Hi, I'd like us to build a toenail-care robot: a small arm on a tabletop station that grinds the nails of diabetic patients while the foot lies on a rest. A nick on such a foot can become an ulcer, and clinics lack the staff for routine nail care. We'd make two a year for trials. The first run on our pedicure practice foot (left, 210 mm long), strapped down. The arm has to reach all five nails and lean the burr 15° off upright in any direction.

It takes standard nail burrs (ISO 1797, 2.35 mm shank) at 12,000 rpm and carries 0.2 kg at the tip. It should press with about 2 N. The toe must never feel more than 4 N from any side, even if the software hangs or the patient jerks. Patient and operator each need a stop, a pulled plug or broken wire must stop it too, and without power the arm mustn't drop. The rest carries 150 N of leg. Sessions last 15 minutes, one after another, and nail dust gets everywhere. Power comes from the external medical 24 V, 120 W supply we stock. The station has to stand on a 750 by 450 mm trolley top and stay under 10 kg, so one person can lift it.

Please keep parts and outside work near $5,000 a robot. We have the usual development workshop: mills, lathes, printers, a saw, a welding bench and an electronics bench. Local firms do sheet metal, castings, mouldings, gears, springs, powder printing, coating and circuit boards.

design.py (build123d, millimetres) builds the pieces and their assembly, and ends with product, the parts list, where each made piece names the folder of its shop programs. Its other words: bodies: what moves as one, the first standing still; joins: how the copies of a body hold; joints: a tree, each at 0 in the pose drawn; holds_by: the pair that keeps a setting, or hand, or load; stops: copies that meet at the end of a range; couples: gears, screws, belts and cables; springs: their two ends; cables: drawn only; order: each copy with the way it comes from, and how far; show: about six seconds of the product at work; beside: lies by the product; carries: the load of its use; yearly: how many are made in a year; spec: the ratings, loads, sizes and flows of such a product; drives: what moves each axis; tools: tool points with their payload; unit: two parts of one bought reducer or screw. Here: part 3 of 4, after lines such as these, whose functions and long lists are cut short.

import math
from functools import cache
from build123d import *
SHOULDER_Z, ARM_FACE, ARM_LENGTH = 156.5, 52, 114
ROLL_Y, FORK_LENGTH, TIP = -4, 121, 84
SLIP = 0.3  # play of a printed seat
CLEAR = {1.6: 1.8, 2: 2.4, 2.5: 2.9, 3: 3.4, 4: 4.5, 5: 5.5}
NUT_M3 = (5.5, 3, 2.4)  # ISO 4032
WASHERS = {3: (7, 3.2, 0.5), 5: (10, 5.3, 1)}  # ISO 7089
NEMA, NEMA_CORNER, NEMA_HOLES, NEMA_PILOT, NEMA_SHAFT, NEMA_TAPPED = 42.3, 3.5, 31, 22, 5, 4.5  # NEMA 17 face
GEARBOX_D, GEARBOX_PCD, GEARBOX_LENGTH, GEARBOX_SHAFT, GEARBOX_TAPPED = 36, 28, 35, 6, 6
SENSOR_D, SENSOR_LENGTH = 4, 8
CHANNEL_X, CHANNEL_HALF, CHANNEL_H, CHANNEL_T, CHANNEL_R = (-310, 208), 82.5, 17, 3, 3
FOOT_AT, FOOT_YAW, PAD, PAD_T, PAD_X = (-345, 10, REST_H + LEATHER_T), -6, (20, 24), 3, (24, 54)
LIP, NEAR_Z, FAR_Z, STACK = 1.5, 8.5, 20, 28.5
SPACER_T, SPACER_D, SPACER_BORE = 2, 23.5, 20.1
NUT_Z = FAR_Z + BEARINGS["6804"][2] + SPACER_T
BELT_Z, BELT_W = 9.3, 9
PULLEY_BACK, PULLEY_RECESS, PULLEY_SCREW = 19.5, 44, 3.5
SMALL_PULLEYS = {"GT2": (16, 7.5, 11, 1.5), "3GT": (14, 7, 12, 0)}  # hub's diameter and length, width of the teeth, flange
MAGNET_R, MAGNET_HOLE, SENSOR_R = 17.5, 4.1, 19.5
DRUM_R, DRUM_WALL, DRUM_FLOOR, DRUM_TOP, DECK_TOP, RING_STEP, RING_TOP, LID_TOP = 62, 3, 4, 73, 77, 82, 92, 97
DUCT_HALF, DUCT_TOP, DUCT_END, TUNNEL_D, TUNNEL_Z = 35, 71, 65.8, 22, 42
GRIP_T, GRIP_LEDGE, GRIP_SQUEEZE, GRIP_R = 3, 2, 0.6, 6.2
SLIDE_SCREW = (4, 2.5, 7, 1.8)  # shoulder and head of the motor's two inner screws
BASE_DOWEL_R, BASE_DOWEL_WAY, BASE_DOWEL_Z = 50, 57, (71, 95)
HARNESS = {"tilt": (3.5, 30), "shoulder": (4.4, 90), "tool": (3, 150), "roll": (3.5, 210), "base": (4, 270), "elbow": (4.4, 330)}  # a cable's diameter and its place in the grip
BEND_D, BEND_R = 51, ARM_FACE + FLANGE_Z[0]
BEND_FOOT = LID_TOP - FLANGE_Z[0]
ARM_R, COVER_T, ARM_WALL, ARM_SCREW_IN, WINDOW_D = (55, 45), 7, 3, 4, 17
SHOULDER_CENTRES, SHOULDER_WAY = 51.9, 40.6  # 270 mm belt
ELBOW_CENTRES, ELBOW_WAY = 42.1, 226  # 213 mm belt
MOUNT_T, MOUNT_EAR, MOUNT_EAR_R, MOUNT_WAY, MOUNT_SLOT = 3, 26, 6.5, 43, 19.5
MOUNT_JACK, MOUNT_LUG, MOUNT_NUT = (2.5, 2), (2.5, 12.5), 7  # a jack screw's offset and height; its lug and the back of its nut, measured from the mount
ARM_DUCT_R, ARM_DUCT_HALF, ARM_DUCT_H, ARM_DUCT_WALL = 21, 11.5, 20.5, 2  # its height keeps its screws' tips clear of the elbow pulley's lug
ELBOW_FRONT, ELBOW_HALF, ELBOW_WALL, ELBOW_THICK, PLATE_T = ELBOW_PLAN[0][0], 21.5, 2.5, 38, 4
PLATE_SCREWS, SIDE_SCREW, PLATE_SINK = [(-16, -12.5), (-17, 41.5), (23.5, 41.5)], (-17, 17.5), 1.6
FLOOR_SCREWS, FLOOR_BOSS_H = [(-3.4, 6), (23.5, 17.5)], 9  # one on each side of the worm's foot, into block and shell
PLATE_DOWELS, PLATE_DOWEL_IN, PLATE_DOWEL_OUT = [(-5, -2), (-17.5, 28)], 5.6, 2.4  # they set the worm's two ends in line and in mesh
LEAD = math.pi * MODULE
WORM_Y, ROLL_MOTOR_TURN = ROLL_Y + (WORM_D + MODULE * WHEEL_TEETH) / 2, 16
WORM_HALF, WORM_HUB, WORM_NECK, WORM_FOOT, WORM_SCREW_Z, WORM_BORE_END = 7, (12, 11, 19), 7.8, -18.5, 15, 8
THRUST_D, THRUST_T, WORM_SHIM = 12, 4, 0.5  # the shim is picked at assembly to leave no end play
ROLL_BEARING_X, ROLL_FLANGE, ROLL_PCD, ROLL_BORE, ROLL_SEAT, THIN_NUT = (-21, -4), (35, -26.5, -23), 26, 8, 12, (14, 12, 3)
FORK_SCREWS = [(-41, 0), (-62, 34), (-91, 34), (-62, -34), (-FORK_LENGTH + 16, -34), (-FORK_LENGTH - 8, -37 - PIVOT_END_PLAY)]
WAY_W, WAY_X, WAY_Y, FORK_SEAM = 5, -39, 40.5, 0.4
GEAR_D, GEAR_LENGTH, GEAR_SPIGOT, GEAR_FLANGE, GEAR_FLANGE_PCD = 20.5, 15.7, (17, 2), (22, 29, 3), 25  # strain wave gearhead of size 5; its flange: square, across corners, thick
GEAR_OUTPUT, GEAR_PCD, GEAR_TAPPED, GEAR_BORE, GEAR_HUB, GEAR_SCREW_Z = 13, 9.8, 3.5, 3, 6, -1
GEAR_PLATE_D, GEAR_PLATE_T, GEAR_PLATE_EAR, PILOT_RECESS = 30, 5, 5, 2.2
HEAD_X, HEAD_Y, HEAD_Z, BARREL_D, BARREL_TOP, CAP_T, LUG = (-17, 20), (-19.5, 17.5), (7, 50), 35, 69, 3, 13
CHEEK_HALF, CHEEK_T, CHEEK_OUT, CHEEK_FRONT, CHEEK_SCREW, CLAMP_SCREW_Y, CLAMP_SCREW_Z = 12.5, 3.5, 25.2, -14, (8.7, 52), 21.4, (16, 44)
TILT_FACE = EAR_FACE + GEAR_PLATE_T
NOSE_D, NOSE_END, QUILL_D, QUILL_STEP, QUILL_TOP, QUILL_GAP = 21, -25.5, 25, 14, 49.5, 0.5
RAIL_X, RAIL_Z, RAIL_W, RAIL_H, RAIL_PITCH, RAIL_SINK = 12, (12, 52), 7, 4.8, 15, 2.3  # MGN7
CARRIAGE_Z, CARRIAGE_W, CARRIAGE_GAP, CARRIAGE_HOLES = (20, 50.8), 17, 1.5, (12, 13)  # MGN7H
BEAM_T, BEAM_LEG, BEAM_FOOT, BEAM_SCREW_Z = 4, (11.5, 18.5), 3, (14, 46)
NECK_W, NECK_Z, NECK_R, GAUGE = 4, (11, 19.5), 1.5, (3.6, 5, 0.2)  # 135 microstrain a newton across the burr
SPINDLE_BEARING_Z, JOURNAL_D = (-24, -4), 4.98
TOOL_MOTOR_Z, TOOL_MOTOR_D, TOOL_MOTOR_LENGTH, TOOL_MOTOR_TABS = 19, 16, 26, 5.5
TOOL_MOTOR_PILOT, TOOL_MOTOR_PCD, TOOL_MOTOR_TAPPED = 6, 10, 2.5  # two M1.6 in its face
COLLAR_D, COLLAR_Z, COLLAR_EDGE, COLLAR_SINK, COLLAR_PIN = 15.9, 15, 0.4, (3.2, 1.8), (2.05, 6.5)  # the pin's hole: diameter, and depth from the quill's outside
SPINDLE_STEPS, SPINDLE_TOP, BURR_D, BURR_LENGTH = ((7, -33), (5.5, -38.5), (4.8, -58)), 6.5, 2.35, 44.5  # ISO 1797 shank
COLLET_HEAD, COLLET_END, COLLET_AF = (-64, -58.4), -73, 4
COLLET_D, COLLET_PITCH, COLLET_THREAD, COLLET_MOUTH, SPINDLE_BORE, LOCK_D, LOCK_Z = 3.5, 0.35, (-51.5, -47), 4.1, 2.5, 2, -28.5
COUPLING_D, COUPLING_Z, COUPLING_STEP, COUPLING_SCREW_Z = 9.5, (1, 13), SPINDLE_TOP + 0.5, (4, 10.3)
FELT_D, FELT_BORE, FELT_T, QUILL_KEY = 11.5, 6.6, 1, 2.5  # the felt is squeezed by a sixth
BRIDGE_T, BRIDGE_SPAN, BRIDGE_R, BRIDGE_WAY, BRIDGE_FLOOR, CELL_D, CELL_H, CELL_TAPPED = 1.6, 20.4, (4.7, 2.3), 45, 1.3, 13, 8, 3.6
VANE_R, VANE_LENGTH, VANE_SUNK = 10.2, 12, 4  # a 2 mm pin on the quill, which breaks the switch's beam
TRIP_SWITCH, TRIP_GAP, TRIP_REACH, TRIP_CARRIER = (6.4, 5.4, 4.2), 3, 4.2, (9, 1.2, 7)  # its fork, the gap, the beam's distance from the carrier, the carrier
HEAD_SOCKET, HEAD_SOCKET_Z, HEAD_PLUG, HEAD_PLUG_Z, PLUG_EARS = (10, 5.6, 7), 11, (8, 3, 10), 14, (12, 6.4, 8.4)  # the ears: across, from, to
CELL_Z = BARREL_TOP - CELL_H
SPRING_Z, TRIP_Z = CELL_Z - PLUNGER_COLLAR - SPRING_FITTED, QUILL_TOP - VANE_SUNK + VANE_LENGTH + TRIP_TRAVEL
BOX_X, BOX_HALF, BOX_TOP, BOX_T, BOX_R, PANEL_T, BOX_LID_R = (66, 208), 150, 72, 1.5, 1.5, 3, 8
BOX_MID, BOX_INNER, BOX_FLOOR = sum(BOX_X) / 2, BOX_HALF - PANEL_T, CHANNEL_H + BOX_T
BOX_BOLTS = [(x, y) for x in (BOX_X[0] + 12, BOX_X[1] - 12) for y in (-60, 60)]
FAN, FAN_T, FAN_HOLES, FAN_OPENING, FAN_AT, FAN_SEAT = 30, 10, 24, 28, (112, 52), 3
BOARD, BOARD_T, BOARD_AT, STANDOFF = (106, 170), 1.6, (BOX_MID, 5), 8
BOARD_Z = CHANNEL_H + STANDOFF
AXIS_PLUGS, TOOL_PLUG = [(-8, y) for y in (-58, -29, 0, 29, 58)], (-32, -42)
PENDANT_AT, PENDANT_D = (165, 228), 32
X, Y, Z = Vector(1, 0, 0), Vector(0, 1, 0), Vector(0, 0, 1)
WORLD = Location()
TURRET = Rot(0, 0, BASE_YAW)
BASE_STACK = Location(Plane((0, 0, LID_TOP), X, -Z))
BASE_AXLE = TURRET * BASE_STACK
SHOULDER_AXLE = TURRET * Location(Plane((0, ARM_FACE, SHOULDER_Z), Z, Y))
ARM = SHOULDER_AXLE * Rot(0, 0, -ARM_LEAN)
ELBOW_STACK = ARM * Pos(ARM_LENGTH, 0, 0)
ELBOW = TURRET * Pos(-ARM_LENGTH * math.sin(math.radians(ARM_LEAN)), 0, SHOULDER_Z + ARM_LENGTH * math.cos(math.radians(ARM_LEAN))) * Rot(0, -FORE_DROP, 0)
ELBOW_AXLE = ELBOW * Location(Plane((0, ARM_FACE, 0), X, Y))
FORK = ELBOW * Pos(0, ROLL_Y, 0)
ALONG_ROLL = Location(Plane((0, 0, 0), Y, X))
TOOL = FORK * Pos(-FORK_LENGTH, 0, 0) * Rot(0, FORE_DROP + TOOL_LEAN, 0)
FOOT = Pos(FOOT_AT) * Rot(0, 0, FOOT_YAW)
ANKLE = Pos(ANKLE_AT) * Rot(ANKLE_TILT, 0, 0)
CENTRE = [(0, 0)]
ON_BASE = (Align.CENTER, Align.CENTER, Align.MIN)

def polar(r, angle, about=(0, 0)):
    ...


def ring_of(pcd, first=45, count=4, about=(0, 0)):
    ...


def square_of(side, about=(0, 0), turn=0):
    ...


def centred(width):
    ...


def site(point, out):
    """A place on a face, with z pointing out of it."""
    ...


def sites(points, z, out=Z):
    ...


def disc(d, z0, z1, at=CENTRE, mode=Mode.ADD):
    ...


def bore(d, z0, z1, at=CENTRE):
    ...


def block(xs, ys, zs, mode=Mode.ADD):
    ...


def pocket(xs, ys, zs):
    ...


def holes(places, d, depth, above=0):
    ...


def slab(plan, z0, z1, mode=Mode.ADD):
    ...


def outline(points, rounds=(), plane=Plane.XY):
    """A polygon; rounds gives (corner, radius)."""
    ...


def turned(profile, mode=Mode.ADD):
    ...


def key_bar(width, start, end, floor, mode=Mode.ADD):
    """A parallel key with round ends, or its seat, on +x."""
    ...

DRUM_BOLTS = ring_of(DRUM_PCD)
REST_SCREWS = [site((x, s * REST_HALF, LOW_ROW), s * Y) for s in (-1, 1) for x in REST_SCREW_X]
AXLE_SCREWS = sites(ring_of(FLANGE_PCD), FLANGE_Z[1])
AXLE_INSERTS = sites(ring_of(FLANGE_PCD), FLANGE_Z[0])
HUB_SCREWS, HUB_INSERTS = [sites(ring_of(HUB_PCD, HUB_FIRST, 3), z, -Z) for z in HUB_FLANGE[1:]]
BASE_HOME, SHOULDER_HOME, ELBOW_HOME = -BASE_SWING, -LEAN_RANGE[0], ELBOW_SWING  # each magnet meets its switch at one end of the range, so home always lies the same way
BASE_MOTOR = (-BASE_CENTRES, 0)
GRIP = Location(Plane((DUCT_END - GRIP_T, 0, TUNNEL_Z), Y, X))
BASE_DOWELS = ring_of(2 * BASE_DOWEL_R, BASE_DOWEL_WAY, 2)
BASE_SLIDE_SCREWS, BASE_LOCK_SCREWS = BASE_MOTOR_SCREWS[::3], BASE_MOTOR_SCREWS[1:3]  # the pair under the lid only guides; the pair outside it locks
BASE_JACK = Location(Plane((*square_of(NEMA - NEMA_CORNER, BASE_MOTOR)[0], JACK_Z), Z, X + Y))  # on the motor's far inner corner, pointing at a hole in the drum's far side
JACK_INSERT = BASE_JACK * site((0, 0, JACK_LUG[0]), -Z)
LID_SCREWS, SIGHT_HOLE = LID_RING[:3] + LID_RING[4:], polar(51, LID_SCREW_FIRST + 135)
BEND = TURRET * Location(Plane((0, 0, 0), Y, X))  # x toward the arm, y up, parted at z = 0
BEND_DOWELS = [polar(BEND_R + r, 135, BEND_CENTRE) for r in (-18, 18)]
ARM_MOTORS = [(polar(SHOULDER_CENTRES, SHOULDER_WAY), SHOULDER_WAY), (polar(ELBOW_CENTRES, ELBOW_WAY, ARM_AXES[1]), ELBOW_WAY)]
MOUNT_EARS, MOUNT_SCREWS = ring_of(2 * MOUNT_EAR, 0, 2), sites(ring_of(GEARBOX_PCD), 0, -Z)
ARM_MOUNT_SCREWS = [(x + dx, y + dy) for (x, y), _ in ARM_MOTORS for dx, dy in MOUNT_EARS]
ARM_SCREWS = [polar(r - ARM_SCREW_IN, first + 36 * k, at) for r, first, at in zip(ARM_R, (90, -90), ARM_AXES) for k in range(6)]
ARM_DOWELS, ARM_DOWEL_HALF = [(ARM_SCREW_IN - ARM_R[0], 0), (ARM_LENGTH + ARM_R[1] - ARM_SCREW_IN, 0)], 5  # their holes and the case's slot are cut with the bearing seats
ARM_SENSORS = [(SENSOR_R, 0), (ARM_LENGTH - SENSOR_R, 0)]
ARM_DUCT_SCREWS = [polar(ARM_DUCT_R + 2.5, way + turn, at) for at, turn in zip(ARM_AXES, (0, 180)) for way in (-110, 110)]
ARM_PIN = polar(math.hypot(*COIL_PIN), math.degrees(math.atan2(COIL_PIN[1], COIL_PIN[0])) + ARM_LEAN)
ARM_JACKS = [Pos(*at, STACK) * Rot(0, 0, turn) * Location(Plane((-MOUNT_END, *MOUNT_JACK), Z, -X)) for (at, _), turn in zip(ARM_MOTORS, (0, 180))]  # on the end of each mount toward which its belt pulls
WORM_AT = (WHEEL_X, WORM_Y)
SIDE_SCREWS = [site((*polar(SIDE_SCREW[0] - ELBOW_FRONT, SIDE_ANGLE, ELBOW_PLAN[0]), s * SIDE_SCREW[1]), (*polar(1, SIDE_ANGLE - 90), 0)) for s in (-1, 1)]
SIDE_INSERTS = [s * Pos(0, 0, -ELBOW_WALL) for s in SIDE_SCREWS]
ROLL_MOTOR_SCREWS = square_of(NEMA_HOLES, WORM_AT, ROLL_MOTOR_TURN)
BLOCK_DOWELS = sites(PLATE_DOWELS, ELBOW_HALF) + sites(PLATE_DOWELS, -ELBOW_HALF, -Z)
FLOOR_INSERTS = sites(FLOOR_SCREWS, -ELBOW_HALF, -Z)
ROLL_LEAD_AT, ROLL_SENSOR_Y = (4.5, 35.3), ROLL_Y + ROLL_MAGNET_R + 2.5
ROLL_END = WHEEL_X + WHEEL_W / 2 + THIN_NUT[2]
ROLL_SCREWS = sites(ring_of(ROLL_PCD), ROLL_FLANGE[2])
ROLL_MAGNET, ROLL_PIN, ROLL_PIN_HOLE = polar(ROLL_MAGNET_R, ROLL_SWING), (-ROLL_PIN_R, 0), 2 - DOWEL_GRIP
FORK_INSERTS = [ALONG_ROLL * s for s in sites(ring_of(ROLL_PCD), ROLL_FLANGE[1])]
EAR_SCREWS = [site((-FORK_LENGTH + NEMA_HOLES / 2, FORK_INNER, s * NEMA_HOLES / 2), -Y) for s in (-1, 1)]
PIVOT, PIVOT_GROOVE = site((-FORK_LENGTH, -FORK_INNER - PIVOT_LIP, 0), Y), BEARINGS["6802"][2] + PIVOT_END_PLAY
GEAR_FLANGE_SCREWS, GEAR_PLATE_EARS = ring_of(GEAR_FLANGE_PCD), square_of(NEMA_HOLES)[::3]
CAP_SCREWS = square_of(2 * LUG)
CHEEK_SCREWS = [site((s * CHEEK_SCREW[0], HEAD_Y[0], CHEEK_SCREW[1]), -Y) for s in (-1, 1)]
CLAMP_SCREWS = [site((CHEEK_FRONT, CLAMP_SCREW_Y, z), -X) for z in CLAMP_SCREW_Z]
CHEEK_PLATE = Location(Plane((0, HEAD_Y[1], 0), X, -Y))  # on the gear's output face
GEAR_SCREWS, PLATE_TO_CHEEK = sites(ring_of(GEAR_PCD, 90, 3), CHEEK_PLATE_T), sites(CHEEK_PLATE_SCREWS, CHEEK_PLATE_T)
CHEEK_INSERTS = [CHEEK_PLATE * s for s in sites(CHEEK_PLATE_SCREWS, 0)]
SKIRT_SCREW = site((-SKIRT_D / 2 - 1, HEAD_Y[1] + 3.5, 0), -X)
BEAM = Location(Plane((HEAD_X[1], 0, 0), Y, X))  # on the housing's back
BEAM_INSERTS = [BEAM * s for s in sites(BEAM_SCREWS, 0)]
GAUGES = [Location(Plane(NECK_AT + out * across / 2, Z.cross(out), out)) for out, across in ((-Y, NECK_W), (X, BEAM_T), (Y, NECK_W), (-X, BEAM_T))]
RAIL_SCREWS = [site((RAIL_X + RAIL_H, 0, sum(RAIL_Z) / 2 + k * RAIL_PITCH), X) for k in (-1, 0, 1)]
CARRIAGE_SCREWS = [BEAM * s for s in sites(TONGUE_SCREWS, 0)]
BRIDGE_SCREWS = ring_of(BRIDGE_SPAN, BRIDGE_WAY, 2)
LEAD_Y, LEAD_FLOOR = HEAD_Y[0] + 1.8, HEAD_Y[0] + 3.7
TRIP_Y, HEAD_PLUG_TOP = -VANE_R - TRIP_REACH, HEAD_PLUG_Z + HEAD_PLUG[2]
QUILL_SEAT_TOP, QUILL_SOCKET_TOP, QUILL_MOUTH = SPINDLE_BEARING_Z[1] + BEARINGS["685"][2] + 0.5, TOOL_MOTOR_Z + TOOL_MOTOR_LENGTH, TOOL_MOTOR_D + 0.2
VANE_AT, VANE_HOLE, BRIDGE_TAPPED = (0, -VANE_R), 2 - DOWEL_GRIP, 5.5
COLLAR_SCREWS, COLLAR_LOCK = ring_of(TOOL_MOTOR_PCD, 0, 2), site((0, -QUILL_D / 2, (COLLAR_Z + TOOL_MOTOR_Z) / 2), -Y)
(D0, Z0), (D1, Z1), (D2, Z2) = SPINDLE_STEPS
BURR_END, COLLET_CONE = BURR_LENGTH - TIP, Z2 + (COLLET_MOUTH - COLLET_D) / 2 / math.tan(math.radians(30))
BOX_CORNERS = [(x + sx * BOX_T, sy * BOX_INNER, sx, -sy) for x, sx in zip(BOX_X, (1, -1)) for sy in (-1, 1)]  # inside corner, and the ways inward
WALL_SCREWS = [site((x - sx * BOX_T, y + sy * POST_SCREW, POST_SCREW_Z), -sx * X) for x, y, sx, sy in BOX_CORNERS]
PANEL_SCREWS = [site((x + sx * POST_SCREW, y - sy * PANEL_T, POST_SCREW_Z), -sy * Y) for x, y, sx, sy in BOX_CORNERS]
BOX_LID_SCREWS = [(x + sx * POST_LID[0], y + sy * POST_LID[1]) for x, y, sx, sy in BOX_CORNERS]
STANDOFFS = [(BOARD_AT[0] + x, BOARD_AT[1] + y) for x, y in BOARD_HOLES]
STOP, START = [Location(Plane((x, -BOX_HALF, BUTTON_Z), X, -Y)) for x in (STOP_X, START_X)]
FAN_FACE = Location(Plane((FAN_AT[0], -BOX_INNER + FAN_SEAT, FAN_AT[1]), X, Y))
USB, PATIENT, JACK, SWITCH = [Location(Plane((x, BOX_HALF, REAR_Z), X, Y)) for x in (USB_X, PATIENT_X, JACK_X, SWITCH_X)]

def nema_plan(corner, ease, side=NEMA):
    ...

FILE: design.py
def stepper(length, front, rear, socket, tail=None, gearbox=0, ease=chamfer, waist=0):
    """Face at z = 0, body below, socket on +y: (width, height, z of its middle); tail: diameter and length of encoder and brake."""
    back = -gearbox - length
    with BuildPart() as motor:
        slab(nema_plan(NEMA_CORNER, ease), -gearbox - front, -gearbox)
        slab(nema_plan(5.5, ease, NEMA - 2 * waist), back + rear, -gearbox - front)
        slab(nema_plan(NEMA_CORNER, ease), back, back + rear)
        disc(NEMA_PILOT, 0, 2)
        if gearbox:
            disc(GEARBOX_D, -gearbox, 0)
        bore(3, -GEARBOX_TAPPED if gearbox else -NEMA_TAPPED, 0, ring_of(GEARBOX_PCD) if gearbox else square_of(NEMA_HOLES))
        bore(6, back, back + 2.2, square_of(NEMA_HOLES))
        disc(5.2, back + 0.2, back + 2.2, square_of(NEMA_HOLES))
        if tail:
            disc(tail[0], back - tail[1], back)
        else:
            bore(35, back, back + 0.3)
            bore(8, back, back + 2.5)
        block((-socket[0] / 2, socket[0] / 2), (NEMA / 2, NEMA / 2 + 5.5), (socket[2] - socket[1] / 2, socket[2] + socket[1] / 2))
        bore((GEARBOX_SHAFT if gearbox else NEMA_SHAFT) + 0.1, -12, 2)
    return motor.part


def motor_shaft(d, length, flat=0.5):
    with BuildPart() as shaft:
        disc(d, -11.9, length)
        chamfer(shaft.edges().sort_by(Axis.Z)[-1], 0.3)
        pocket((d / 2 - flat, d), (-d, d), (2.5, length))
    return shaft.part


def make_tilt_shaft():
    end = GEAR_PLATE_T + 4
    with BuildPart() as shaft:
        disc(NEMA_SHAFT, -11.9, 2.2)
        disc(GEAR_BORE, 0, end)
        chamfer(shaft.edges().sort_by(Axis.Z)[-1], 0.3)
        pocket((GEAR_BORE / 2 - 0.5, GEAR_BORE), centred(GEAR_BORE), (2.5, end))
    return shaft.part


def make_tilt_gear():
    """The gearhead's case, with its circular spline and output bearing; z = 0 is its mounting face."""
    side, corners, thick = GEAR_FLANGE
    with BuildPart() as case:
        with BuildSketch():
            Rectangle(side, side)
            Circle(corners / 2, mode=Mode.INTERSECT)
        extrude(amount=thick)
        disc(GEAR_SPIGOT[0], -GEAR_SPIGOT[1], 0)
        disc(GEAR_D, thick, GEAR_LENGTH - 0.5)
        bore(GEAR_OUTPUT + 0.1, -GEAR_SPIGOT[1], GEAR_LENGTH)
        bore(CLEAR[2], 0, thick, GEAR_FLANGE_SCREWS)
    return case.part


def make_tilt_output():
    # flexspline and output flange, without teeth or bearing balls
    with BuildPart() as cup:
        disc(GEAR_OUTPUT, 1, GEAR_LENGTH)
        bore(GEAR_OUTPUT - 0.8, 1, 9)
        bore(2, GEAR_LENGTH - GEAR_TAPPED, GEAR_LENGTH, ring_of(GEAR_PCD, 90, 3))
    return cup.part


def make_wave_generator():
    with BuildPart() as generator:
        disc(GEAR_HUB, 2.2 - GEAR_PLATE_T, 1)
        disc(GEAR_OUTPUT - 1, 1, 4)
        bore(GEAR_BORE, -GEAR_PLATE_T, 4)
        holes([site((GEAR_HUB / 2, 0, GEAR_SCREW_Z), X)], 2, GEAR_HUB / 2)
    return generator.part


def make_slide_screw():
    d, length, head, height = SLIDE_SCREW
    with BuildPart() as part:
        disc(3, -4, 0)
        disc(d, 0, length)
        disc(head, length, length + height)
        pocket(centred(head), centred(0.8), (length + height / 2, length + height))
    return part.part


def make_key(width, start, end, floor):
    with BuildPart() as key:
        key_bar(width, start, end, floor)
    return key.part


def make_tool_motor():
    with BuildPart() as motor:
        disc(TOOL_MOTOR_D, 0, TOOL_MOTOR_LENGTH)
        disc(TOOL_MOTOR_PILOT, -1, 0)
        with PolarLocations(TOOL_MOTOR_TABS, 2, BRIDGE_WAY + 90):
            block(centred(0.5), centred(2), (TOOL_MOTOR_LENGTH, TOOL_MOTOR_LENGTH + 2.5))
        bore(1.6, 0, TOOL_MOTOR_TAPPED, COLLAR_SCREWS)
        bore(2.1, -1, 10)
    return motor.part


def rail_plan(play=0):
    half, top = RAIL_W / 2 + play, RAIL_X + RAIL_H + play
    side = [(RAIL_X, half), (RAIL_X + 2.4 + play, half), (RAIL_X + 2.9 + play, half - 0.6), (RAIL_X + 3.5 - play, half - 0.6), (RAIL_X + 4 - play, half), (top, half)]
    return outline(side + [(x, -y) for x, y in side[::-1]])


def make_guide_rail():
    with BuildPart() as rail:
        slab(rail_plan(), *RAIL_Z)
        holes(RAIL_SCREWS, CLEAR[2], RAIL_H)
        holes(RAIL_SCREWS, 4.2, RAIL_SINK)
    return rail.part


def make_guide_carriage():
    with BuildPart() as carriage:
        block((RAIL_X + CARRIAGE_GAP, HEAD_X[1]), (-CARRIAGE_W / 2, CARRIAGE_W / 2), CARRIAGE_Z)
        slab(rail_plan(0.01), *CARRIAGE_Z, Mode.SUBTRACT)
        holes(CARRIAGE_SCREWS, 2, 2.5)
    return carriage.part


def make_load_cell():
    with BuildPart() as cell:
        disc(CELL_D, 0, CELL_H)
        holes([site((0, 0, 0), -Z), site((0, 0, CELL_H), Z)], 3, CELL_TAPPED)
    return cell.part


def make_quill_switch():
    """The carrier's face lies at y = 0, and the beam crosses the gap at z = 0."""
    with BuildPart() as switch:
        block(centred(TRIP_CARRIER[0]), (-TRIP_CARRIER[1], 0), centred(TRIP_CARRIER[2]))
        block(centred(TRIP_SWITCH[0]), (0, TRIP_SWITCH[1]), centred(TRIP_SWITCH[2]))
        pocket(centred(TRIP_GAP), (1.8, TRIP_SWITCH[1]), centred(TRIP_SWITCH[2]))
    return switch.part


def make_head_plug():
    width, thick, height = HEAD_PLUG
    with BuildPart() as plug:
        block(centred(width), centred(thick), (0, height))
        chamfer(plug.edges().group_by(Axis.Z)[0], 0.4)
        block(centred(PLUG_EARS[0]), centred(thick), PLUG_EARS[1:])
    return plug.part


def make_head_socket():
    width, thick, height = HEAD_SOCKET
    with BuildPart() as socket:
        block(centred(width), centred(thick), (0, height))
        pocket(centred(HEAD_PLUG[0] + SLIP), centred(HEAD_PLUG[1] + SLIP), (HEAD_PLUG_Z - HEAD_SOCKET_Z - SLIP, height))
        chamfer(socket.faces().sort_by(Axis.Z)[-1].inner_wires()[0].edges(), 0.5)
    return socket.part


def make_strain_gauge():
    # its coat of soft silicone isn't drawn
    with BuildPart() as gauge:
        Box(*GAUGE, align=ON_BASE)
    return gauge.part


def make_collet():
    """Screwed in by its flats, it is shut by the spindle's cone; it comes out with the burr to be sterilised."""
    low, high = COLLET_HEAD
    cone = COLLET_MOUTH / 2 + (Z2 - high) * math.tan(math.radians(30))
    with BuildPart() as collet:
        turned([(0, COLLET_END), (1.5, COLLET_END), (COLLET_AF / 2, low), (D2 / 2, low), (D2 / 2, high), (cone, high), (COLLET_D / 2, COLLET_CONE), (COLLET_D / 2, COLLET_THREAD[1]), (0, COLLET_THREAD[1])])
        bore(BURR_D - 0.1, COLLET_END, COLLET_THREAD[0] - 1)
        bore(BURR_D + 0.02, COLLET_THREAD[0] - 1, COLLET_THREAD[1])
        for s in (-1, 1):
            pocket((s * COLLET_AF / 2, s * D2), (-D2, D2), (low + 1, high - 1))
        pocket((-D2, D2), (-0.1, 0.1), (COLLET_END, COLLET_THREAD[0] - 1))
    return collet.part


def make_burr():
    with BuildPart() as burr:
        turned([(0, 0), (0.6, 0), (1.2, 1.2), (1.65, 8), (1, 9), (BURR_D / 2, 10.5), (BURR_D / 2, BURR_LENGTH), (0, BURR_LENGTH)])
    return burr.part


def make_fan_frame():
    with BuildPart() as frame:
        with BuildSketch():
            RectangleRounded(FAN, FAN, 2.5)
        extrude(amount=FAN_T)
        bore(FAN_OPENING, 0, FAN_T)
        disc(16, FAN_T - 1.5, FAN_T)
        with Locations((0, 0, FAN_T - 0.75)):
            Box(FAN - 1, 2, 1.5)
            Box(2, FAN - 1, 1.5)
        disc(3, 3, FAN_T)
        bore(3.2, 0, FAN_T, square_of(FAN_HOLES))
    return frame.part


def make_fan_rotor():
    with BuildPart() as rotor:
        disc(17, 0.5, FAN_T - 2)
        for k in range(7):
            with Locations(Rot(0, 0, 360 * k / 7) * Pos(10.5, 0, 4.25) * Rot(45, 0, 0)):
                Box(5.6, 8, 0.7)
        bore(3.1, 2.9, FAN_T)
    return rotor.part

def make_stop_button():
    with BuildPart() as button:
        disc(22, -34, 0)
        disc(29, 0, 7)
        disc(16, 7, 13)
        turned([(0, 13), (16, 13), (16, 17), (11, 21), (4, 22), (0, 22)])
        for y in (-5, 5):
            block((-1.4, 1.4), (y - 0.3, y + 0.3), (-41, -34))
    return button.part


def make_patient_plug():
    with BuildPart() as plug:
        disc(10.5, 2, 34)
        bore(8, 2, 9.5)
    return plug.part


def make_patient_button():
    with BuildPart() as pendant:
        turned([(0, 0), (5, 0), (PENDANT_D / 2, 16), (PENDANT_D / 2, 80), (8, 80), (8, 86), (15, 86), (15, 90), (10, 94), (0, 95)])
    return pendant.part


def make_power_switch():
    with BuildPart() as switch:
        block((-10.5, 10.5), (-7.5, 7.5), (0, 2))
        block((-9.5, 9.5), (-6.35, 6.35), (-11, 0))
        block((-3.9, 3.9), (-2.4, 2.4), (-17.1, -11))
        extrude(outline([(-8.3, 2), (8.3, 2), (8.3, 5), (-8.3, 3)], plane=Plane.XZ), 5, both=True)
    return switch.part


def make_usb_socket():
    with BuildPart() as socket:
        disc(16, 0, 2)
        disc(12, -16, 0)
        pocket((-4.3, 4.3), (-1.4, 1.4), (-5, 2))
    return socket.part


# ---------------------------------------------------------------- where each copy sits, and the order of assembly
copies, joins = {}, []


def way_of(frame, local=Z):
    return [round(v, 5) for v in (frame * Pos(local)).position - frame.position]


def point_of(frame, *local):
    return [round(v, 3) for v in (frame * Pos(*local)).position] if local else [round(v, 3) for v in frame.position]


def place(piece, body, spot):
    name = f"{piece}-{1 + sum(p == piece for p, _, _ in copies.values())}"
    copies[name] = (piece, body, spot)
    return name


def put(piece, body, spots=WORLD, way=None, travel=60, into=None, how="press", frame=WORLD, **more):
    """Steps that bring copies in, along their own z unless way says otherwise."""
    steps = {}
    for spot in spots if isinstance(spots, list) else [spots]:
        name, side = place(piece, body, frame * spot), way or way_of(frame * spot)
        joins.extend([[name, into, how]] if into else [])
        steps.setdefault(tuple(side), {"put": [], **({} if "in_place" in more or "path" in more else {"from": side, "travel": travel}), **more})["put"].append(name)
    return list(steps.values())


def put_unit(parts, way, travel=40):
    return [{"put": [place(*part) for part in parts], "from": way, "travel": travel}]


def put_bearing(size, spot, side, inner, outer, housing):
    steps = put_unit([(f"Bearing {size} inner", inner, spot), (f"Bearing {size} outer", outer, spot)], way_of(spot, Z * side), 35)
    joins.append([steps[0]["put"][1], housing, "press"])
    return steps


def put_inserts(body, frame, spots, into, d=3):
    return put(f"Insert M{d}", body, spots, travel=7, into=into, frame=frame)


def put_screws(piece, body, frame, spots, lift=0, travel=32):
    return put(piece, body, [s * Pos(0, 0, lift) for s in spots], travel=travel, frame=frame)


def put_washered(piece, d, body, frame, spots, travel=32):
    return put_screws(f"Washer M{d}", body, frame, spots, travel=travel) + put_screws(piece, body, frame, spots, WASHERS[d][2], travel)


def group(name, steps, way, travel=80):
    return [{"group": name, "steps": steps}, {"put": ["@" + name], "from": way, "travel": travel}]


def put_pulley(piece, body, axle, home):
    """The pulley, with its homing magnet and its hub, into a housing that has its far bearing."""
    steps, near = put(piece, body, axle), way_of(axle, -Z)
    name = steps[0]["put"][0]
    steps += put_inserts(body, axle, HUB_INSERTS, name) + put("Magnet", body, axle * Pos(*polar(MAGNET_R, home), PULLEY_BACK - 2), travel=6, into=name, how="glue")
    return group(name.lower(), steps + put("Pulley hub", body, axle, near) + put_screws("Sunk screw M3x8", body, axle, HUB_SCREWS), near)


def put_axle(body, axle):
    steps = put("Joint axle", body, axle)
    return steps + put_screws("Sunk screw M3x10", body, axle, AXLE_SCREWS) + put("Axle key", body, axle, way_of(axle, X), 8, into=steps[0]["put"][0])


def put_nut(body, axle):
    """The nut goes on with thread locker, as do all set screws."""
    return put("Axle spacer", body, axle * Pos(0, 0, NUT_Z - SPACER_T), travel=12) + put("Axle nut", body, axle * Pos(0, 0, NUT_Z), travel=12)


def put_set_screw(piece, body, frame, top, z, out=X):
    return put(piece, body, frame * site(out * top + Z * z, out), travel=12)


def put_arm_jack(k):
    """With its axle in, a belt is drawn tight by its jack screw; the mount's two screws are tightened last."""
    nut = put("Nut M3", "upper arm", ARM_JACKS[k] * Pos(0, 0, MOUNT_NUT - NUT_M3[2]), FAR, 10, frame=ARM)
    return nut + put_screws("Set screw M3x12", "upper arm", ARM, [ARM_JACKS[k]], 12, 14)


def put_plate_screws(out, more=()):
    spots = sites([*PLATE_SCREWS, *more], out * (ELBOW_HALF + PLATE_T), Z * out)
    return put_screws("Sunk screw M3x8", "elbow", ELBOW, spots[:1]) + put_screws("Button screw M3x6", "elbow", ELBOW, spots[1:], -PLATE_SINK)


def put_geared_motor(name, face, mount, pulley):
    steps = put_unit([("Geared motor", "upper arm", face), ("Geared motor shaft", name, face)], way_of(face))
    steps += put("Motor mount", "upper arm", mount, way_of(face)) + put_screws("Sunk screw M3x8", "upper arm", mount, MOUNT_SCREWS)
    hub = face * Pos(0, 0, STACK + MOUNT_T - FAR_Z - SMALL_PULLEYS["3GT"][1])
    steps += put(pulley, name, hub) + put_set_screw("Set screw M3x4", name, hub, GEARBOX_SHAFT / 2 + 3.5, PULLEY_SCREW)
    return group(name, steps, way_of(face, -Z))


UP, DOWN = [0, 0, 1], [0, 0, -1]
FAR, NEAR = way_of(ARM), way_of(ARM, -Z)
BASE_SHAFT = Pos(*BASE_MOTOR, DRUM_TOP)
BASE_HUB = BASE_STACK * Pos(*BASE_MOTOR, BELT_Z - 0.2 - SMALL_PULLEYS["GT2"][1])
MOUNTS = [ARM * Pos(*at, STACK) for at, _ in ARM_MOTORS]
SHOULDER_MOTOR, ELBOW_MOTOR = [mount * Pos(0, 0, MOUNT_T) * turn for mount, turn in zip(MOUNTS, (Rot(180, 0, 0), Rot(0, 180, 0)))]
ROLL = FORK * ALONG_ROLL
WORM = ELBOW * Pos(*WORM_AT, 0) * Rot(0, 0, -90)
THRUST = WORM * Pos(0, 0, WORM_HUB[2] + WORM_SHIM)  # this and the 685 at the foot keep the worm's thrust out of the motor's bearings
ROLL_FACE = ELBOW * Pos(*WORM_AT, ELBOW_HALF + PLATE_T)
TILT_MOTOR = FORK * Location(Plane((-FORK_LENGTH, TILT_FACE, 0), -Z, -Y))
TILT_SHAFT = FORK * Location(Plane((-FORK_LENGTH, TILT_FACE, 0), X, -Y))
TILT_GEAR, TILT_OUTPUT = TILT_SHAFT * Pos(0, 0, GEAR_PLATE_T), TOOL * CHEEK_PLATE * Pos(0, 0, -GEAR_LENGTH)
PENDANT = site((*PENDANT_AT, PENDANT_D / 2), X)
POSTS = [Location(Plane((x, y, BOX_FLOOR), X * sx if sx == sy else Y * sy, Z)) for x, y, sx, sy in BOX_CORNERS]

shoulder = (
    put("Bend rear", "turret", BEND)
    + put("Dowel 4x16", "turret", [Pos(*at, -8) for at in BEND_DOWELS], way_of(BEND, -Z), frame=BEND, into="Bend rear-1", how="glue")
    + put("Bend front", "turret", BEND, way_of(BEND, -Z), into="Bend rear-1", how="glue"))
for axle in (BASE_AXLE, SHOULDER_AXLE):
    for spot in AXLE_INSERTS:
        shoulder += put_inserts("turret", axle, [spot], "Bend rear-1" if (BEND.inverse() * axle * spot).position.Z > 0 else "Bend front-1")
    shoulder += put_axle("turret", axle)

turntable = (
    put("Deck", "frame") + put_inserts("frame", WORLD, [JACK_INSERT], "Deck-1")
    + put("Dowel 4x24", "frame", sites(BASE_DOWELS, BASE_DOWEL_Z[0]), into="Deck-1")
    + put_bearing("6804", BASE_STACK * Pos(0, 0, FAR_Z), -1, "turret", "frame", "Deck-1")
    + put("Hall switch", "frame", BASE_STACK * Pos(SENSOR_R, 0, STACK - SENSOR_LENGTH), into="Deck-1", how="glue")
    + put_unit([("Base motor", "frame", BASE_SHAFT * Rot(0, 0, -90)), ("Base motor shaft", "base rotor", BASE_SHAFT)], DOWN)
    + put_screws("Slide screw", "frame", WORLD, sites(BASE_SLIDE_SCREWS, DRUM_TOP))
    + put("Base motor pulley", "base rotor", BASE_HUB, UP)
    + put_set_screw("Set screw M3x4", "base rotor", BASE_HUB, NEMA_SHAFT / 2 + 3.5, PULLEY_SCREW)
    + put_pulley("Base pulley", "turret", BASE_AXLE, BASE_HOME)
    + put("Base belt", "frame", BASE_STACK * Rot(0, 0, 180), in_place="wound")
    + put("Belt ring", "frame")
    + group("lid", put("Base lid", "frame") + put_bearing("6805", BASE_STACK * Pos(0, 0, LIP), 1, "turret", "frame", "Base lid-1"), UP)
    + group("shoulder", shoulder, UP)
    + put_nut("turret", BASE_AXLE))

upper_arm = (
    put("Arm case", "upper arm", ARM)
    + put_inserts("upper arm", ARM, sites(ARM_SCREWS, COVER_T, -Z), "Arm case-1", 2.5)
    + put_inserts("upper arm", ARM, sites(ARM_DUCT_SCREWS + ARM_MOUNT_SCREWS, STACK), "Arm case-1")
    + put("Hall switch", "upper arm", sites(ARM_SENSORS, STACK - SENSOR_LENGTH), frame=ARM, into="Arm case-1", how="glue")
    + put_bearing("6804", ARM * Pos(0, 0, FAR_Z), -1, "turret", "upper arm", "Arm case-1")
    + put_bearing("6804", ELBOW_STACK * Pos(0, 0, FAR_Z), -1, "elbow", "upper arm", "Arm case-1")
    + put_geared_motor("shoulder rotor", SHOULDER_MOTOR, MOUNTS[0], "Shoulder motor pulley")
    + put_geared_motor("elbow rotor", ELBOW_MOTOR, MOUNTS[1], "Elbow motor pulley")
    + put_washered("Cap screw M3x8", 3, "upper arm", ARM, sites(ARM_MOUNT_SCREWS, STACK + MOUNT_T))
    + put_pulley("Large pulley", "turret", SHOULDER_AXLE, SHOULDER_HOME)
    + put_pulley("Elbow pulley", "elbow", ELBOW_AXLE, ELBOW_HOME)
    + put("Shoulder belt", "upper arm", ARM * Rot(0, 0, SHOULDER_WAY), in_place="wound")
    + put("Elbow belt", "upper arm", ELBOW_STACK * Rot(0, 0, ELBOW_WAY), in_place="wound")
    + put("Shoulder spring", "turret", SHOULDER_AXLE, NEAR)  # its free leg is hooked on the pulley's catch; the arm is closed and set on its axle at the back stop, where the cover's pin comes down 1.5 mm behind that leg
    + group("arm cover", put("Arm cover", "upper arm", ARM)
            + put("Dowel 3x10", "upper arm", ARM * Pos(*ARM_PIN, 1.5), into="Arm cover-1", how="glue")
            + put("Dowel 3x10", "upper arm", sites(ARM_DOWELS, COVER_T - ARM_DOWEL_HALF), frame=ARM, into="Arm cover-1")
            + put_bearing("6805", ARM * Pos(0, 0, LIP), 1, "turret", "upper arm", "Arm cover-1")
            + put_bearing("6805", ELBOW_STACK * Pos(0, 0, LIP), 1, "elbow", "upper arm", "Arm cover-1"), NEAR)
    + put_screws("Cap screw M2.5x8", "upper arm", ARM, sites(ARM_SCREWS, 3, -Z)))

quill = (
    put("Quill", "quill", TOOL)
    + put("Dowel 2x12", "quill", TOOL * Pos(*VANE_AT, QUILL_TOP - VANE_SUNK), travel=8, into="Quill-1")
    + put_bearing("685", TOOL * Pos(0, 0, SPINDLE_BEARING_Z[0]), -1, "spindle", "quill", "Quill-1")
    + put_bearing("685", TOOL * Pos(0, 0, SPINDLE_BEARING_Z[1]), 1, "spindle", "quill", "Quill-1")
    + put("Felt ring", "quill", TOOL * Pos(0, 0, SPINDLE_BEARING_Z[0] - FELT_T), way_of(TOOL, -Z), into="Quill-1")
    + put("Spindle", "spindle", TOOL, way_of(TOOL, -Z))
    + put("Coupling", "spindle", TOOL)
    + group("tool motor", put_unit([("Tool motor", "quill", TOOL * Pos(0, 0, TOOL_MOTOR_Z)), ("Tool motor shaft", "spindle", TOOL * Pos(0, 0, TOOL_MOTOR_Z))], way_of(TOOL))
            + put("Motor collar", "quill", TOOL, way_of(TOOL, -Z))
            + put_screws("Cap screw M1.6x4", "quill", TOOL, sites(COLLAR_SCREWS, COLLAR_Z + COLLAR_SINK[1], -Z)), way_of(TOOL))
    + put_screws("Set screw M2x6", "quill", TOOL, [COLLAR_LOCK], 6 - COLLAR_PIN[1], 12)
    + put_set_screw("Set screw M2x2", "spindle", TOOL, JOURNAL_D / 2 + 2, COUPLING_SCREW_Z[0], -Y)
    + put_set_screw("Set screw M2x3", "spindle", TOOL, 4, COUPLING_SCREW_Z[1], -Y)
    + put("Guide rail", "quill", TOOL, way_of(TOOL, X)) + put_screws("Cap screw M2x6", "quill", TOOL, RAIL_SCREWS, -RAIL_SINK)
    + put("Guide carriage", "tool", TOOL)  # slid on from its ball retainer
    + put("Quill bridge", "quill", TOOL) + put_screws("Cap screw M2x6", "quill", TOOL, sites(BRIDGE_SCREWS, QUILL_TOP + BRIDGE_T)))
joins += [["Tool motor-1", "Quill-1", "press"], *[[f"Bearing 685 inner-{k}", "Spindle-1", "glue"] for k in (1, 2)]]

tool_head = (
    put("Tool housing", "tool", TOOL)
    + put_inserts("tool", TOOL, sites(CAP_SCREWS, BARREL_TOP), "Tool housing-1", 2.5)
    + put_inserts("tool", TOOL, CHEEK_SCREWS + BEAM_INSERTS, "Tool housing-1")
    + group("quill", quill, way_of(TOOL), 140)
    + group("guide beam", put("Guide beam", "tool", TOOL * BEAM) + put("Strain gauge", "tool", GAUGES, travel=4, frame=TOOL, into="Guide beam-1", how="glue"), way_of(TOOL, X), 30)
    + put_screws("Pan screw M3x8", "tool", TOOL, BEAM_INSERTS, BEAM_T)
    + put_screws("Cap screw M2x6", "tool", TOOL, CARRIAGE_SCREWS, BEAM_T)
    + put("Quill switch", "tool", TOOL * Pos(0, TRIP_Y, TRIP_Z), travel=15, into="Tool housing-1", how="glue")
    + put("Head plug", "tool", TOOL * Pos(0, LEAD_Y, HEAD_PLUG_Z), way_of(TOOL, -Y), 10, into="Tool housing-1", how="glue")
    + put("Quill spring", "quill", TOOL * Pos(0, 0, SPRING_Z))
    + group("tool cap", put("Tool cap", "tool", TOOL) + put("Load cell", "tool", TOOL * Pos(0, 0, CELL_Z), way_of(TOOL, -Z))
            + put_screws("Sunk screw M3x6", "tool", TOOL, sites(CENTRE, BARREL_TOP + CAP_T)) + put("Plunger", "tool", TOOL, way_of(TOOL, -Z)), way_of(TOOL))
    + put_screws("Button screw M2.5x8", "tool", TOOL, sites(CAP_SCREWS, BARREL_TOP + CAP_T)))

tilt_drive = (
    put_unit([("Tilt motor", "fork", TILT_MOTOR), ("Tilt motor shaft", "tilt rotor", TILT_SHAFT)], way_of(FORK, -X))
    + put("Wave generator", "tilt rotor", TILT_GEAR) + put_set_screw("Set screw M2x2", "tilt rotor", TILT_GEAR, GEAR_HUB / 2, GEAR_SCREW_Z)
    + put("Gear plate", "fork", TILT_SHAFT)
    + put_unit([("Tilt gear", "fork", TILT_GEAR), ("Tilt gear output", "tool", TILT_OUTPUT)], way_of(TILT_GEAR))
    + put_screws("Cap screw M2x6", "fork", TILT_GEAR, sites(GEAR_FLANGE_SCREWS, GEAR_FLANGE[2]))
    + group("drive cheek", put("Drive cheek", "tool", TOOL) + put_inserts("tool", TOOL, CLAMP_SCREWS + CHEEK_INSERTS, "Drive cheek-1")
            + put_inserts("tool", TOOL, [SKIRT_SCREW], "Drive cheek-1", 2.5) + put_screws("Cap screw M2.5x4", "tool", TOOL, [SKIRT_SCREW])
            + put("Cheek plate", "tool", TOOL * CHEEK_PLATE) + put_screws("Sunk screw M3x8", "tool", TOOL * CHEEK_PLATE, PLATE_TO_CHEEK), way_of(TOOL, -Y))
    + put_screws("Sunk screw M2x6", "tool", TOOL * CHEEK_PLATE, GEAR_SCREWS))

forearm = (
    put("Fork lower", "fork", FORK)
    + put_unit([("Bearing 6802 inner", "tool", FORK * PIVOT * Pos(0, 0, -5)), ("Bearing 6802 outer", "fork", FORK * PIVOT * Pos(0, 0, -5))], way_of(FORK), 30)
    + group("upper fork", put("Fork upper", "fork", FORK) + put_inserts("fork", FORK, sites(FORK_SCREWS, 0, -Z), "Fork upper-1"), way_of(FORK))
    + put_screws("Cap screw M3x10", "fork", FORK, sites(FORK_SCREWS, -6, -Z))
    + put_inserts("fork", FORK, FORK_INSERTS[:2], "Fork upper-1") + put_inserts("fork", FORK, FORK_INSERTS[2:], "Fork lower-1")
    + put("Roll shaft", "fork", ROLL)
    + put_screws("Sunk screw M3x8", "fork", ROLL, ROLL_SCREWS)
    + put("Magnet", "fork", ROLL * Pos(*ROLL_MAGNET, ROLL_FLANGE[2] - 2), travel=6, into="Roll shaft-1", how="glue")
    + put("Dowel 2x6", "fork", ROLL * Pos(*ROLL_PIN, ROLL_FLANGE[1]), travel=8, into="Roll shaft-1")
    + put("Wheel key", "fork", ROLL, way_of(ROLL, X), 8, into="Roll shaft-1")
    + group("tilt drive", tilt_drive, way_of(FORK, -X))
    + put_screws("Sunk screw M3x16", "fork", FORK, EAR_SCREWS, travel=28)
    + put("Pivot cheek", "tool", TOOL, way_of(TOOL, Y), 12)
    + put("Head socket", "tool", TOOL * Pos(0, LEAD_Y, HEAD_SOCKET_Z), way_of(TOOL, Y), 10, into="Pivot cheek-1", how="glue")
    + group("tool head", tool_head, way_of(TOOL), 150)  # guided by both cheeks, its last 4 mm plug it in; lifting it off unplugs it
    + put_screws("Cap screw M3x8", "tool", TOOL, CHEEK_SCREWS, CHEEK_T)
    + put_screws("Pan screw M3x8", "tool", TOOL, CLAMP_SCREWS, CHEEK_FRONT - HEAD_X[0]))
joins += [["Bearing 6802 outer-1", "Fork lower-1", "glue"]]

elbow = (
    put("Elbow shell", "elbow", ELBOW)
    + put_inserts("elbow", ELBOW_AXLE, AXLE_INSERTS, "Elbow shell-1")
    + put_inserts("elbow", ELBOW, sites(PLATE_SCREWS[1:], ELBOW_HALF) + sites(PLATE_SCREWS[1:], -ELBOW_HALF, -Z) + FLOOR_INSERTS[1:], "Elbow shell-1")
    + put_axle("elbow", ELBOW_AXLE)
    + group("bearing block", put("Bearing block", "elbow", ELBOW)
            + put_inserts("elbow", ELBOW, SIDE_INSERTS + sites(PLATE_SCREWS[:1], ELBOW_HALF) + sites(PLATE_SCREWS[:1], -ELBOW_HALF, -Z) + FLOOR_INSERTS[:1], "Bearing block-1")
            + put("Hall switch", "elbow", ELBOW * site((ELBOW_FRONT, ROLL_SENSOR_Y, 0), X), into="Bearing block-1", how="glue")
            + put_bearing("6802", ROLL * Pos(0, 0, ROLL_BEARING_X[0]), -1, "fork", "elbow", "Bearing block-1")
            + put_bearing("6802", ROLL * Pos(0, 0, ROLL_BEARING_X[1]), 1, "fork", "elbow", "Bearing block-1")
            + put("Dowel 3x8", "elbow", [s * Pos(0, 0, -PLATE_DOWEL_IN) for s in BLOCK_DOWELS], travel=10, frame=ELBOW, into="Bearing block-1")
            + group("forearm", forearm, way_of(ELBOW, -X))
            + put("Worm wheel", "fork", ROLL) + put("Thin nut M12", "fork", ROLL * Pos(0, 0, ROLL_END - THIN_NUT[2]), travel=10), way_of(ELBOW))
    + put_screws("Button screw M3x6", "elbow", ELBOW, SIDE_SCREWS)
    + group("floor plate", put("Floor plate", "elbow", ELBOW) + put_bearing("685", WORM * Pos(0, 0, WORM_FOOT - 5), 1, "worm", "elbow", "Floor plate-1"), way_of(ELBOW, -Z))
    + put_plate_screws(-1, FLOOR_SCREWS)
    + put("Worm", "worm", WORM, travel=50, lead=round(LEAD, 4), at=point_of(WORM))  # its thread, the wheel and the open thrust bearing take a PAO grease with PTFE, NLGI 2, which is safe on the prints
    + put("Worm shim", "worm", WORM * Pos(0, 0, WORM_HUB[2]))
    + put_unit([("Thrust bearing lower", "worm", THRUST), ("Thrust bearing upper", "elbow", THRUST)], way_of(ELBOW))
    + group("roll motor", put("Motor plate", "elbow", ELBOW)
            + put_unit([("Roll motor", "elbow", ROLL_FACE * Rot(0, 0, ROLL_MOTOR_TURN) * Rot(0, 180, 0)), ("Roll motor shaft", "worm", ROLL_FACE * Rot(180, 0, 0))], way_of(ELBOW))
            + put_screws("Sunk screw M3x8", "elbow", ELBOW, sites(ROLL_MOTOR_SCREWS, ELBOW_HALF, -Z)), way_of(ELBOW))
    + put_plate_screws(1)
    + put_set_screw("Set screw M3x4", "worm", WORM, NEMA_SHAFT / 2 + 3.5, WORM_SCREW_Z, Y))

control_box = (
    group("tray", put("Box tray", "frame") + put("Standoff", "frame", sites(STANDOFFS, CHANNEL_H), DOWN, 15, into="Box tray-1"), UP)
    + put_screws("Button screw M4x8", "frame", WORLD, sites(BOX_BOLTS, BOX_FLOOR))
    + put("Cable bush", "frame", site((BOX_X[0] + BOX_T, 0, TUNNEL_Z), X), travel=10, into="Box tray-1")
    + put("Controller board", "frame", Pos(*BOARD_AT, BOARD_Z))
    + put_screws("Button screw M3x6", "frame", WORLD, sites(STANDOFFS, BOARD_Z + BOARD_T)))
for k, post in enumerate(POSTS):
    tapped = [WALL_SCREWS[k] * Pos(0, 0, -BOX_T), PANEL_SCREWS[k] * Pos(0, 0, -PANEL_T), site((*BOX_LID_SCREWS[k], BOX_TOP), Z)]
    control_box += group(f"post {k + 1}", put("Box post", "frame", post) + put_inserts("frame", WORLD, tapped, f"Box post-{k + 1}"), UP)
control_box += (
    put_screws("Button screw M3x6", "frame", WORLD, WALL_SCREWS)
    + group("fan panel", put("Fan panel", "frame") + put_unit([("Fan", "frame", FAN_FACE), ("Fan rotor", "fan", FAN_FACE)], [0, 1, 0])
            + put_screws("Fan screw", "frame", FAN_FACE, sites(square_of(FAN_HOLES), FAN_T))
            + put("Stop button", "frame", STOP) + put("Stop button nut", "frame", STOP * Pos(0, 0, -PANEL_T - 5), [0, 1, 0], 45)
            + put("Start button", "frame", START) + put("Thin nut M12", "frame", START * Pos(0, 0, -PANEL_T - THIN_NUT[2]), [0, 1, 0], 25), [0, -1, 0])
    + group("socket panel", put("Socket panel", "frame") + put("Jack", "frame", JACK) + put("Button socket", "frame", PATIENT)
            + put("Jack nut", "frame", [s * Pos(0, 0, -PANEL_T - 4) for s in (JACK, PATIENT)], [0, -1, 0], 20)
            + put("USB socket", "frame", USB) + put("USB nut", "frame", USB * Pos(0, 0, -PANEL_T - 6), [0, -1, 0], 20)
            + put("Power switch", "frame", SWITCH, into="Socket panel-1"), [0, 1, 0])
    + put_screws("Cap screw M3x8", "frame", WORLD, PANEL_SCREWS))

order = (
    group("channel", put("Base channel", "frame")
          + put("Clinch nut M5", "frame", sites(DRUM_BOLTS, CHANNEL_H - CHANNEL_T, -Z), travel=8, into="Base channel-1")
          + put("Clinch nut M4", "frame", sites(BOX_BOLTS, CHANNEL_H - CHANNEL_T, -Z), travel=8, into="Base channel-1"), UP)
    + control_box
    + group("drum", put("Drum", "frame") + put_inserts("frame", WORLD, sites(LID_SCREWS, DRUM_TOP), "Drum-1") + put("Cable grip", "frame", GRIP, travel=10), UP)
    + put_washered("Cap screw M5x10", 5, "frame", WORLD, sites(DRUM_BOLTS, CHANNEL_H + DRUM_FLOOR), travel=60)
    + group("turntable", turntable, UP)
    + put_screws("Cap screw M3x25", "frame", WORLD, sites(LID_SCREWS, LID_TOP - 3))
    + put_screws("Cap screw M3x10", "frame", WORLD, [BASE_JACK], 10, 65)  # the base belt is tensioned and locked from outside, now and in service
    + put_washered("Button screw M3x6", 3, "frame", WORLD, sites(BASE_LOCK_SCREWS, DECK_TOP - 1.8))
    + group("upper arm", upper_arm, FAR) + put_nut("turret", SHOULDER_AXLE) + put_arm_jack(0)
    + group("elbow", elbow, NEAR, 50) + put_nut("elbow", ELBOW_AXLE) + put_arm_jack(1)
    + [step for end in (ARM, ELBOW_STACK * Rot(0, 0, 180)) for step in put("Arm duct", "upper arm", end, path=[way_of(end, Z * 7.3), way_of(end, X * -120)])]
    + put_screws("Cap screw M3x25", "upper arm", ARM, sites(ARM_DUCT_SCREWS, STACK + ARM_DUCT_H))
    + put("Box lid", "frame") + put_screws("Pan screw M3x6", "frame", WORLD, sites(BOX_LID_SCREWS, BOX_TOP + BOX_T))
    + put("Collet", "spindle", TOOL, way_of(TOOL, -Z), 20)
    + put("Burr", "spindle", TOOL * Pos(0, 0, -TIP), way_of(TOOL, -Z), 40, into="Collet-1", how="clamp")
    + put("Patient plug", "frame", PATIENT, travel=15) + put("Patient button", "frame", PENDANT, UP)
    + put("Footrest", "frame", path=[[0, 0, 20], [-200, 0, 0]]) + put_screws("Cap screw M4x6", "frame", WORLD, REST_SCREWS)
    + put("Leather cover", "frame", into="Footrest-1", how="glue", path=[[0, 0, 5], [-320, 0, 0]])
    + put("Heel pad", "frame", [Pos(x, 0, 0) for x in PAD_X], frame=FOOT, into="Leather cover-1", how="glue")
    + [{"put": [place("Practice foot", "frame", FOOT), place("Ankle cap", "frame", FOOT * ANKLE)], "path": [[0, 0, 0.5], [-300, 0, 0]]}])
joins += [["Practice foot-1", support, "rests"] for support in ("Heel pad-1", "Heel pad-2", "Leather cover-1")]


# ---------------------------------------------------------------- cables
def cable(d, *stretches, finish="black rubber"):
    """stretches: (body, frame, corners); a corner may carry its own bend radius as a fourth number."""
    corners = [(body, Vector(point_of(frame, *c[:3])), c[3] if len(c) > 3 else 3.1 * d) for body, frame, cs in stretches for c in cs]
    through = []
    for k, (body, at, radius) in enumerate(corners):
        before = (at - corners[k - 1][1] if k else corners[1][1] - at).normalized()
        after = (corners[k + 1][1] - at).normalized() if k + 1 < len(corners) else before
        half = math.radians(before.get_angle(after)) / 2
        reach, middle = radius * math.tan(half), (before + after).normalized()
        arc = [(at, middle)] if half < 0.1 else [(at - before * reach, before), (at + (after - before).normalized() * radius * (1 / math.cos(half) - 1), middle), (at + after * reach, after)]
        for point, way in arc:
            if not through or (point - Vector(through[-1][1])).length > 1:
                through.append([body, [round(v, 2) for v in point], [round(v, 3) for v in way]])
    return {"d": d, "finish": finish, "through": through}


PLUG_TOP, DUCT_RUN, RED = BOARD_Z + BOARD_T + 8, STACK + 15, "red rubber"


def on_board(plug):
    return BOARD_AT[0] + plug[0], BOARD_AT[1] + plug[1]

def from_box(name, plug):
    (x1, y1), (y, z) = on_board(plug), polar(GRIP_R, HARNESS[name][1], (0, TUNNEL_Z))
    return [(x1, y1, PLUG_TOP), (x1, y1, 56), (BOX_X[0] + 16, y, z), (BOX_X[0] - 12, y, z)]


def to_arm(name, plug, angle, lane):
    """From the board through the base axle, the bend and the shoulder axle into the arm's duct."""
    p, q = polar(4.4, angle)
    return [("frame", WORLD, [*from_box(name, plug), (q, -p, TUNNEL_Z + q)]),
            ("turret", TURRET, [(q, -p, LID_TOP - STACK), (q, -p, BEND_FOOT), (q, -p, SHOULDER_Z + p, BEND_R + p), (q, ARM_FACE + STACK, SHOULDER_Z + p)]),
            ("upper arm", SHOULDER_AXLE, [(p, q, DUCT_RUN)]), ("upper arm", ARM, [(24, lane, DUCT_RUN)])]


def to_elbow(lane, x, z):
    return [("upper arm", ARM, [(ARM_LENGTH - 24, lane, DUCT_RUN)]), ("upper arm", ELBOW, [(x, ARM_FACE + DUCT_RUN, z)]), ("elbow", ELBOW, [(x, ARM_FACE + STACK, z), (x, ARM_FACE, z)])]


def to_fork(z, s):
    return [("elbow", ELBOW, [(-1.5, 25, z), (23.5, 25, z), (23.5, ROLL_Y, z)]), ("fork", FORK, [(8, 0, z), (-22, s * 1.7, 0), (WAY_X, s * 1.7, 0), (WAY_X, s * WAY_Y, 0, 16)])]


def panel_lead(plug, socket, depth, d=2.5, pin=0, terminal=0, **look):
    x, y = on_board(plug)
    end = socket * Pos(terminal, 0, -depth)
    return cable(d, ("frame", WORLD, [(x + pin, y, PLUG_TOP), (x + pin, y, 52)]), ("frame", end, [(0, 0, -14), (0, 0, 0)]), **look)


def sensor_leads(body, frame, corners, across):
    """Supply, signal and ground of a Hall switch, side by side."""
    return [cable(0.9, (body, frame, [tuple(Vector(c) + across * k) for c in corners]), finish=colour) for k, colour in ((-1, RED), (0, "yellow rubber"), (1, "black rubber"))]


def motor_lead(side, fixed, moving, finish):
    """Past the quill's switch, then down to the burr motor's tab in an open turn that gives with the quill. fixed: (angle, z); moving: (radius, angle, z)."""
    tab, over = polar(TOOL_MOTOR_TABS, BRIDGE_WAY - 90 * side), BARREL_TOP - 2.5
    way_in = [(side * 1.2, LEAD_Y - 0.8, HEAD_PLUG_TOP), (side * 1.2, LEAD_Y - 0.8, over), (side * 2, -12.6, over)]
    return cable(0.8, ("tool", TOOL, [*way_in, *[(*polar(9.3, a), z) for a, z in fixed]]),
                 ("quill", TOOL, [*[(*polar(r, a), z) for r, a, z in moving], (*tab, QUILL_TOP + 0.5), (*tab, QUILL_SOCKET_TOP + 2.5)]), finish=finish)


def gauge_link(a, b, z):
    """An enamelled wire of the bridges, round one corner of the beam's neck."""
    corner = NECK_W / 2 + 0.6
    return cable(0.2, ("tool", TOOL * a, [(0.5, z, GAUGE[2]), (corner, z, 0.6)]), ("tool", TOOL * b, [(-0.5, z, GAUGE[2])]), finish="copper")


GEARED_SOCKET_Z = STACK + MOUNT_T + GEARBOX_LENGTH + 29
(SX, SY), (EX, EY) = [(at[0], at[1] - math.copysign(NEMA / 2 + 3, at[1])) for at, _ in ARM_MOTORS]

# Supply: an external medical 24 V, 5 A unit feeds the jack, the rocker switch and the board's 5 A fuse.
# Rails: 24 V to the fan, the stop loop and the 5 V, 0.5 A converter; 5 V to the controller module and a 3.3 V regulator, which feeds encoders, switches, load cell and strain gauges;
#   24 V through two relays in series (8 A contacts) and a soft start to five TMC2209 modules (2 A peak a phase), the two brakes (0.2 A each) and the tool's transistor (0.3 A resettable fuse, current read by the controller).
# The modules are set to peaks of 0.75 A (base, half its motor's rating, to keep it cool), 0.75 A (shoulder), 0.65 A (elbow), 0.9 A (roll) and 0.25 A (tilt), and are switched off between sessions of a quarter of an hour.
# Each axis has one cable from plugs J11 to J15: two phases, 3.3 V, ground, encoder and home, and two more cores for the brakes of shoulder and elbow. The Hall switches join it at their motor's socket.
#   The roll has no encoder and the tilt no Hall switch. The cables are loose silicone wires in a braided sleeve, which take the joints' twist; they are threaded bare, and their contacts are clipped into the plugs afterwards.
# The tool's cable (J6) ends in the socket on the pivot cheek: motor, 3.3 V, ground, the quill's switch, and three screened pairs for the load cell and the guide beam's two bridges.
# Stop loop: the relays hold themselves through the stop button (J2), the patient's button (J3) and a transistor that conducts only while the burr is clear. The quill's light switch turns it off from 3.5 mm of travel
#   (2.1 N along the burr), and two window comparators from 2.6 N across it. A pressed button, a pulled plug or a broken wire drops the relays too. Nothing bridges any of these, and none needs the controller.
#   Dropped, the relays cut every drive and drain the rail. Gates cut brakes and burr at once, and the coils discharge at 28 V, so the arm stands in about 20 ms: 3.3 mm of the 4.5 left, with shoulder and elbow at full speed.
#   The start button (J4) only empties a capacitor into the coils, so a held or stuck one starts nothing. After a trip the foot is drawn back, or the base turned by hand, until the burr is clear.
#   The worm holds the roll, and the tilt's gear takes 0.3 N m to turn back, against the head's 0.06.
cables = [
    cable(HARNESS["base"][0], ("frame", WORLD, [*from_box("base", AXIS_PLUGS[0])[:3], (40, 0, TUNNEL_Z - GRIP_R), (15, 0, 33), (-12, 0, 40), (BASE_MOTOR[0] + NEMA / 2 + 5.5, 0, 40)]), finish="blue rubber"),
    cable(HARNESS["shoulder"][0], *to_arm("shoulder", AXIS_PLUGS[1], 90, 7.2), ("upper arm", ARM, [(SX, 7.2, DUCT_RUN), (SX, SY, GEARED_SOCKET_Z)])),
    cable(HARNESS["elbow"][0], *to_arm("elbow", AXIS_PLUGS[2], 234, -7.2), ("upper arm", ARM, [(EX, EY, DUCT_RUN), (EX, EY, GEARED_SOCKET_Z)])),
    cable(HARNESS["roll"][0], *to_arm("roll", AXIS_PLUGS[3], 306, -3.2), *to_elbow(-3.2, 3, 2.5), ("elbow", ELBOW, [(3, ROLL_LEAD_AT[1], 2.5), (*ROLL_LEAD_AT, ELBOW_HALF + PLATE_T + 14.5)])),
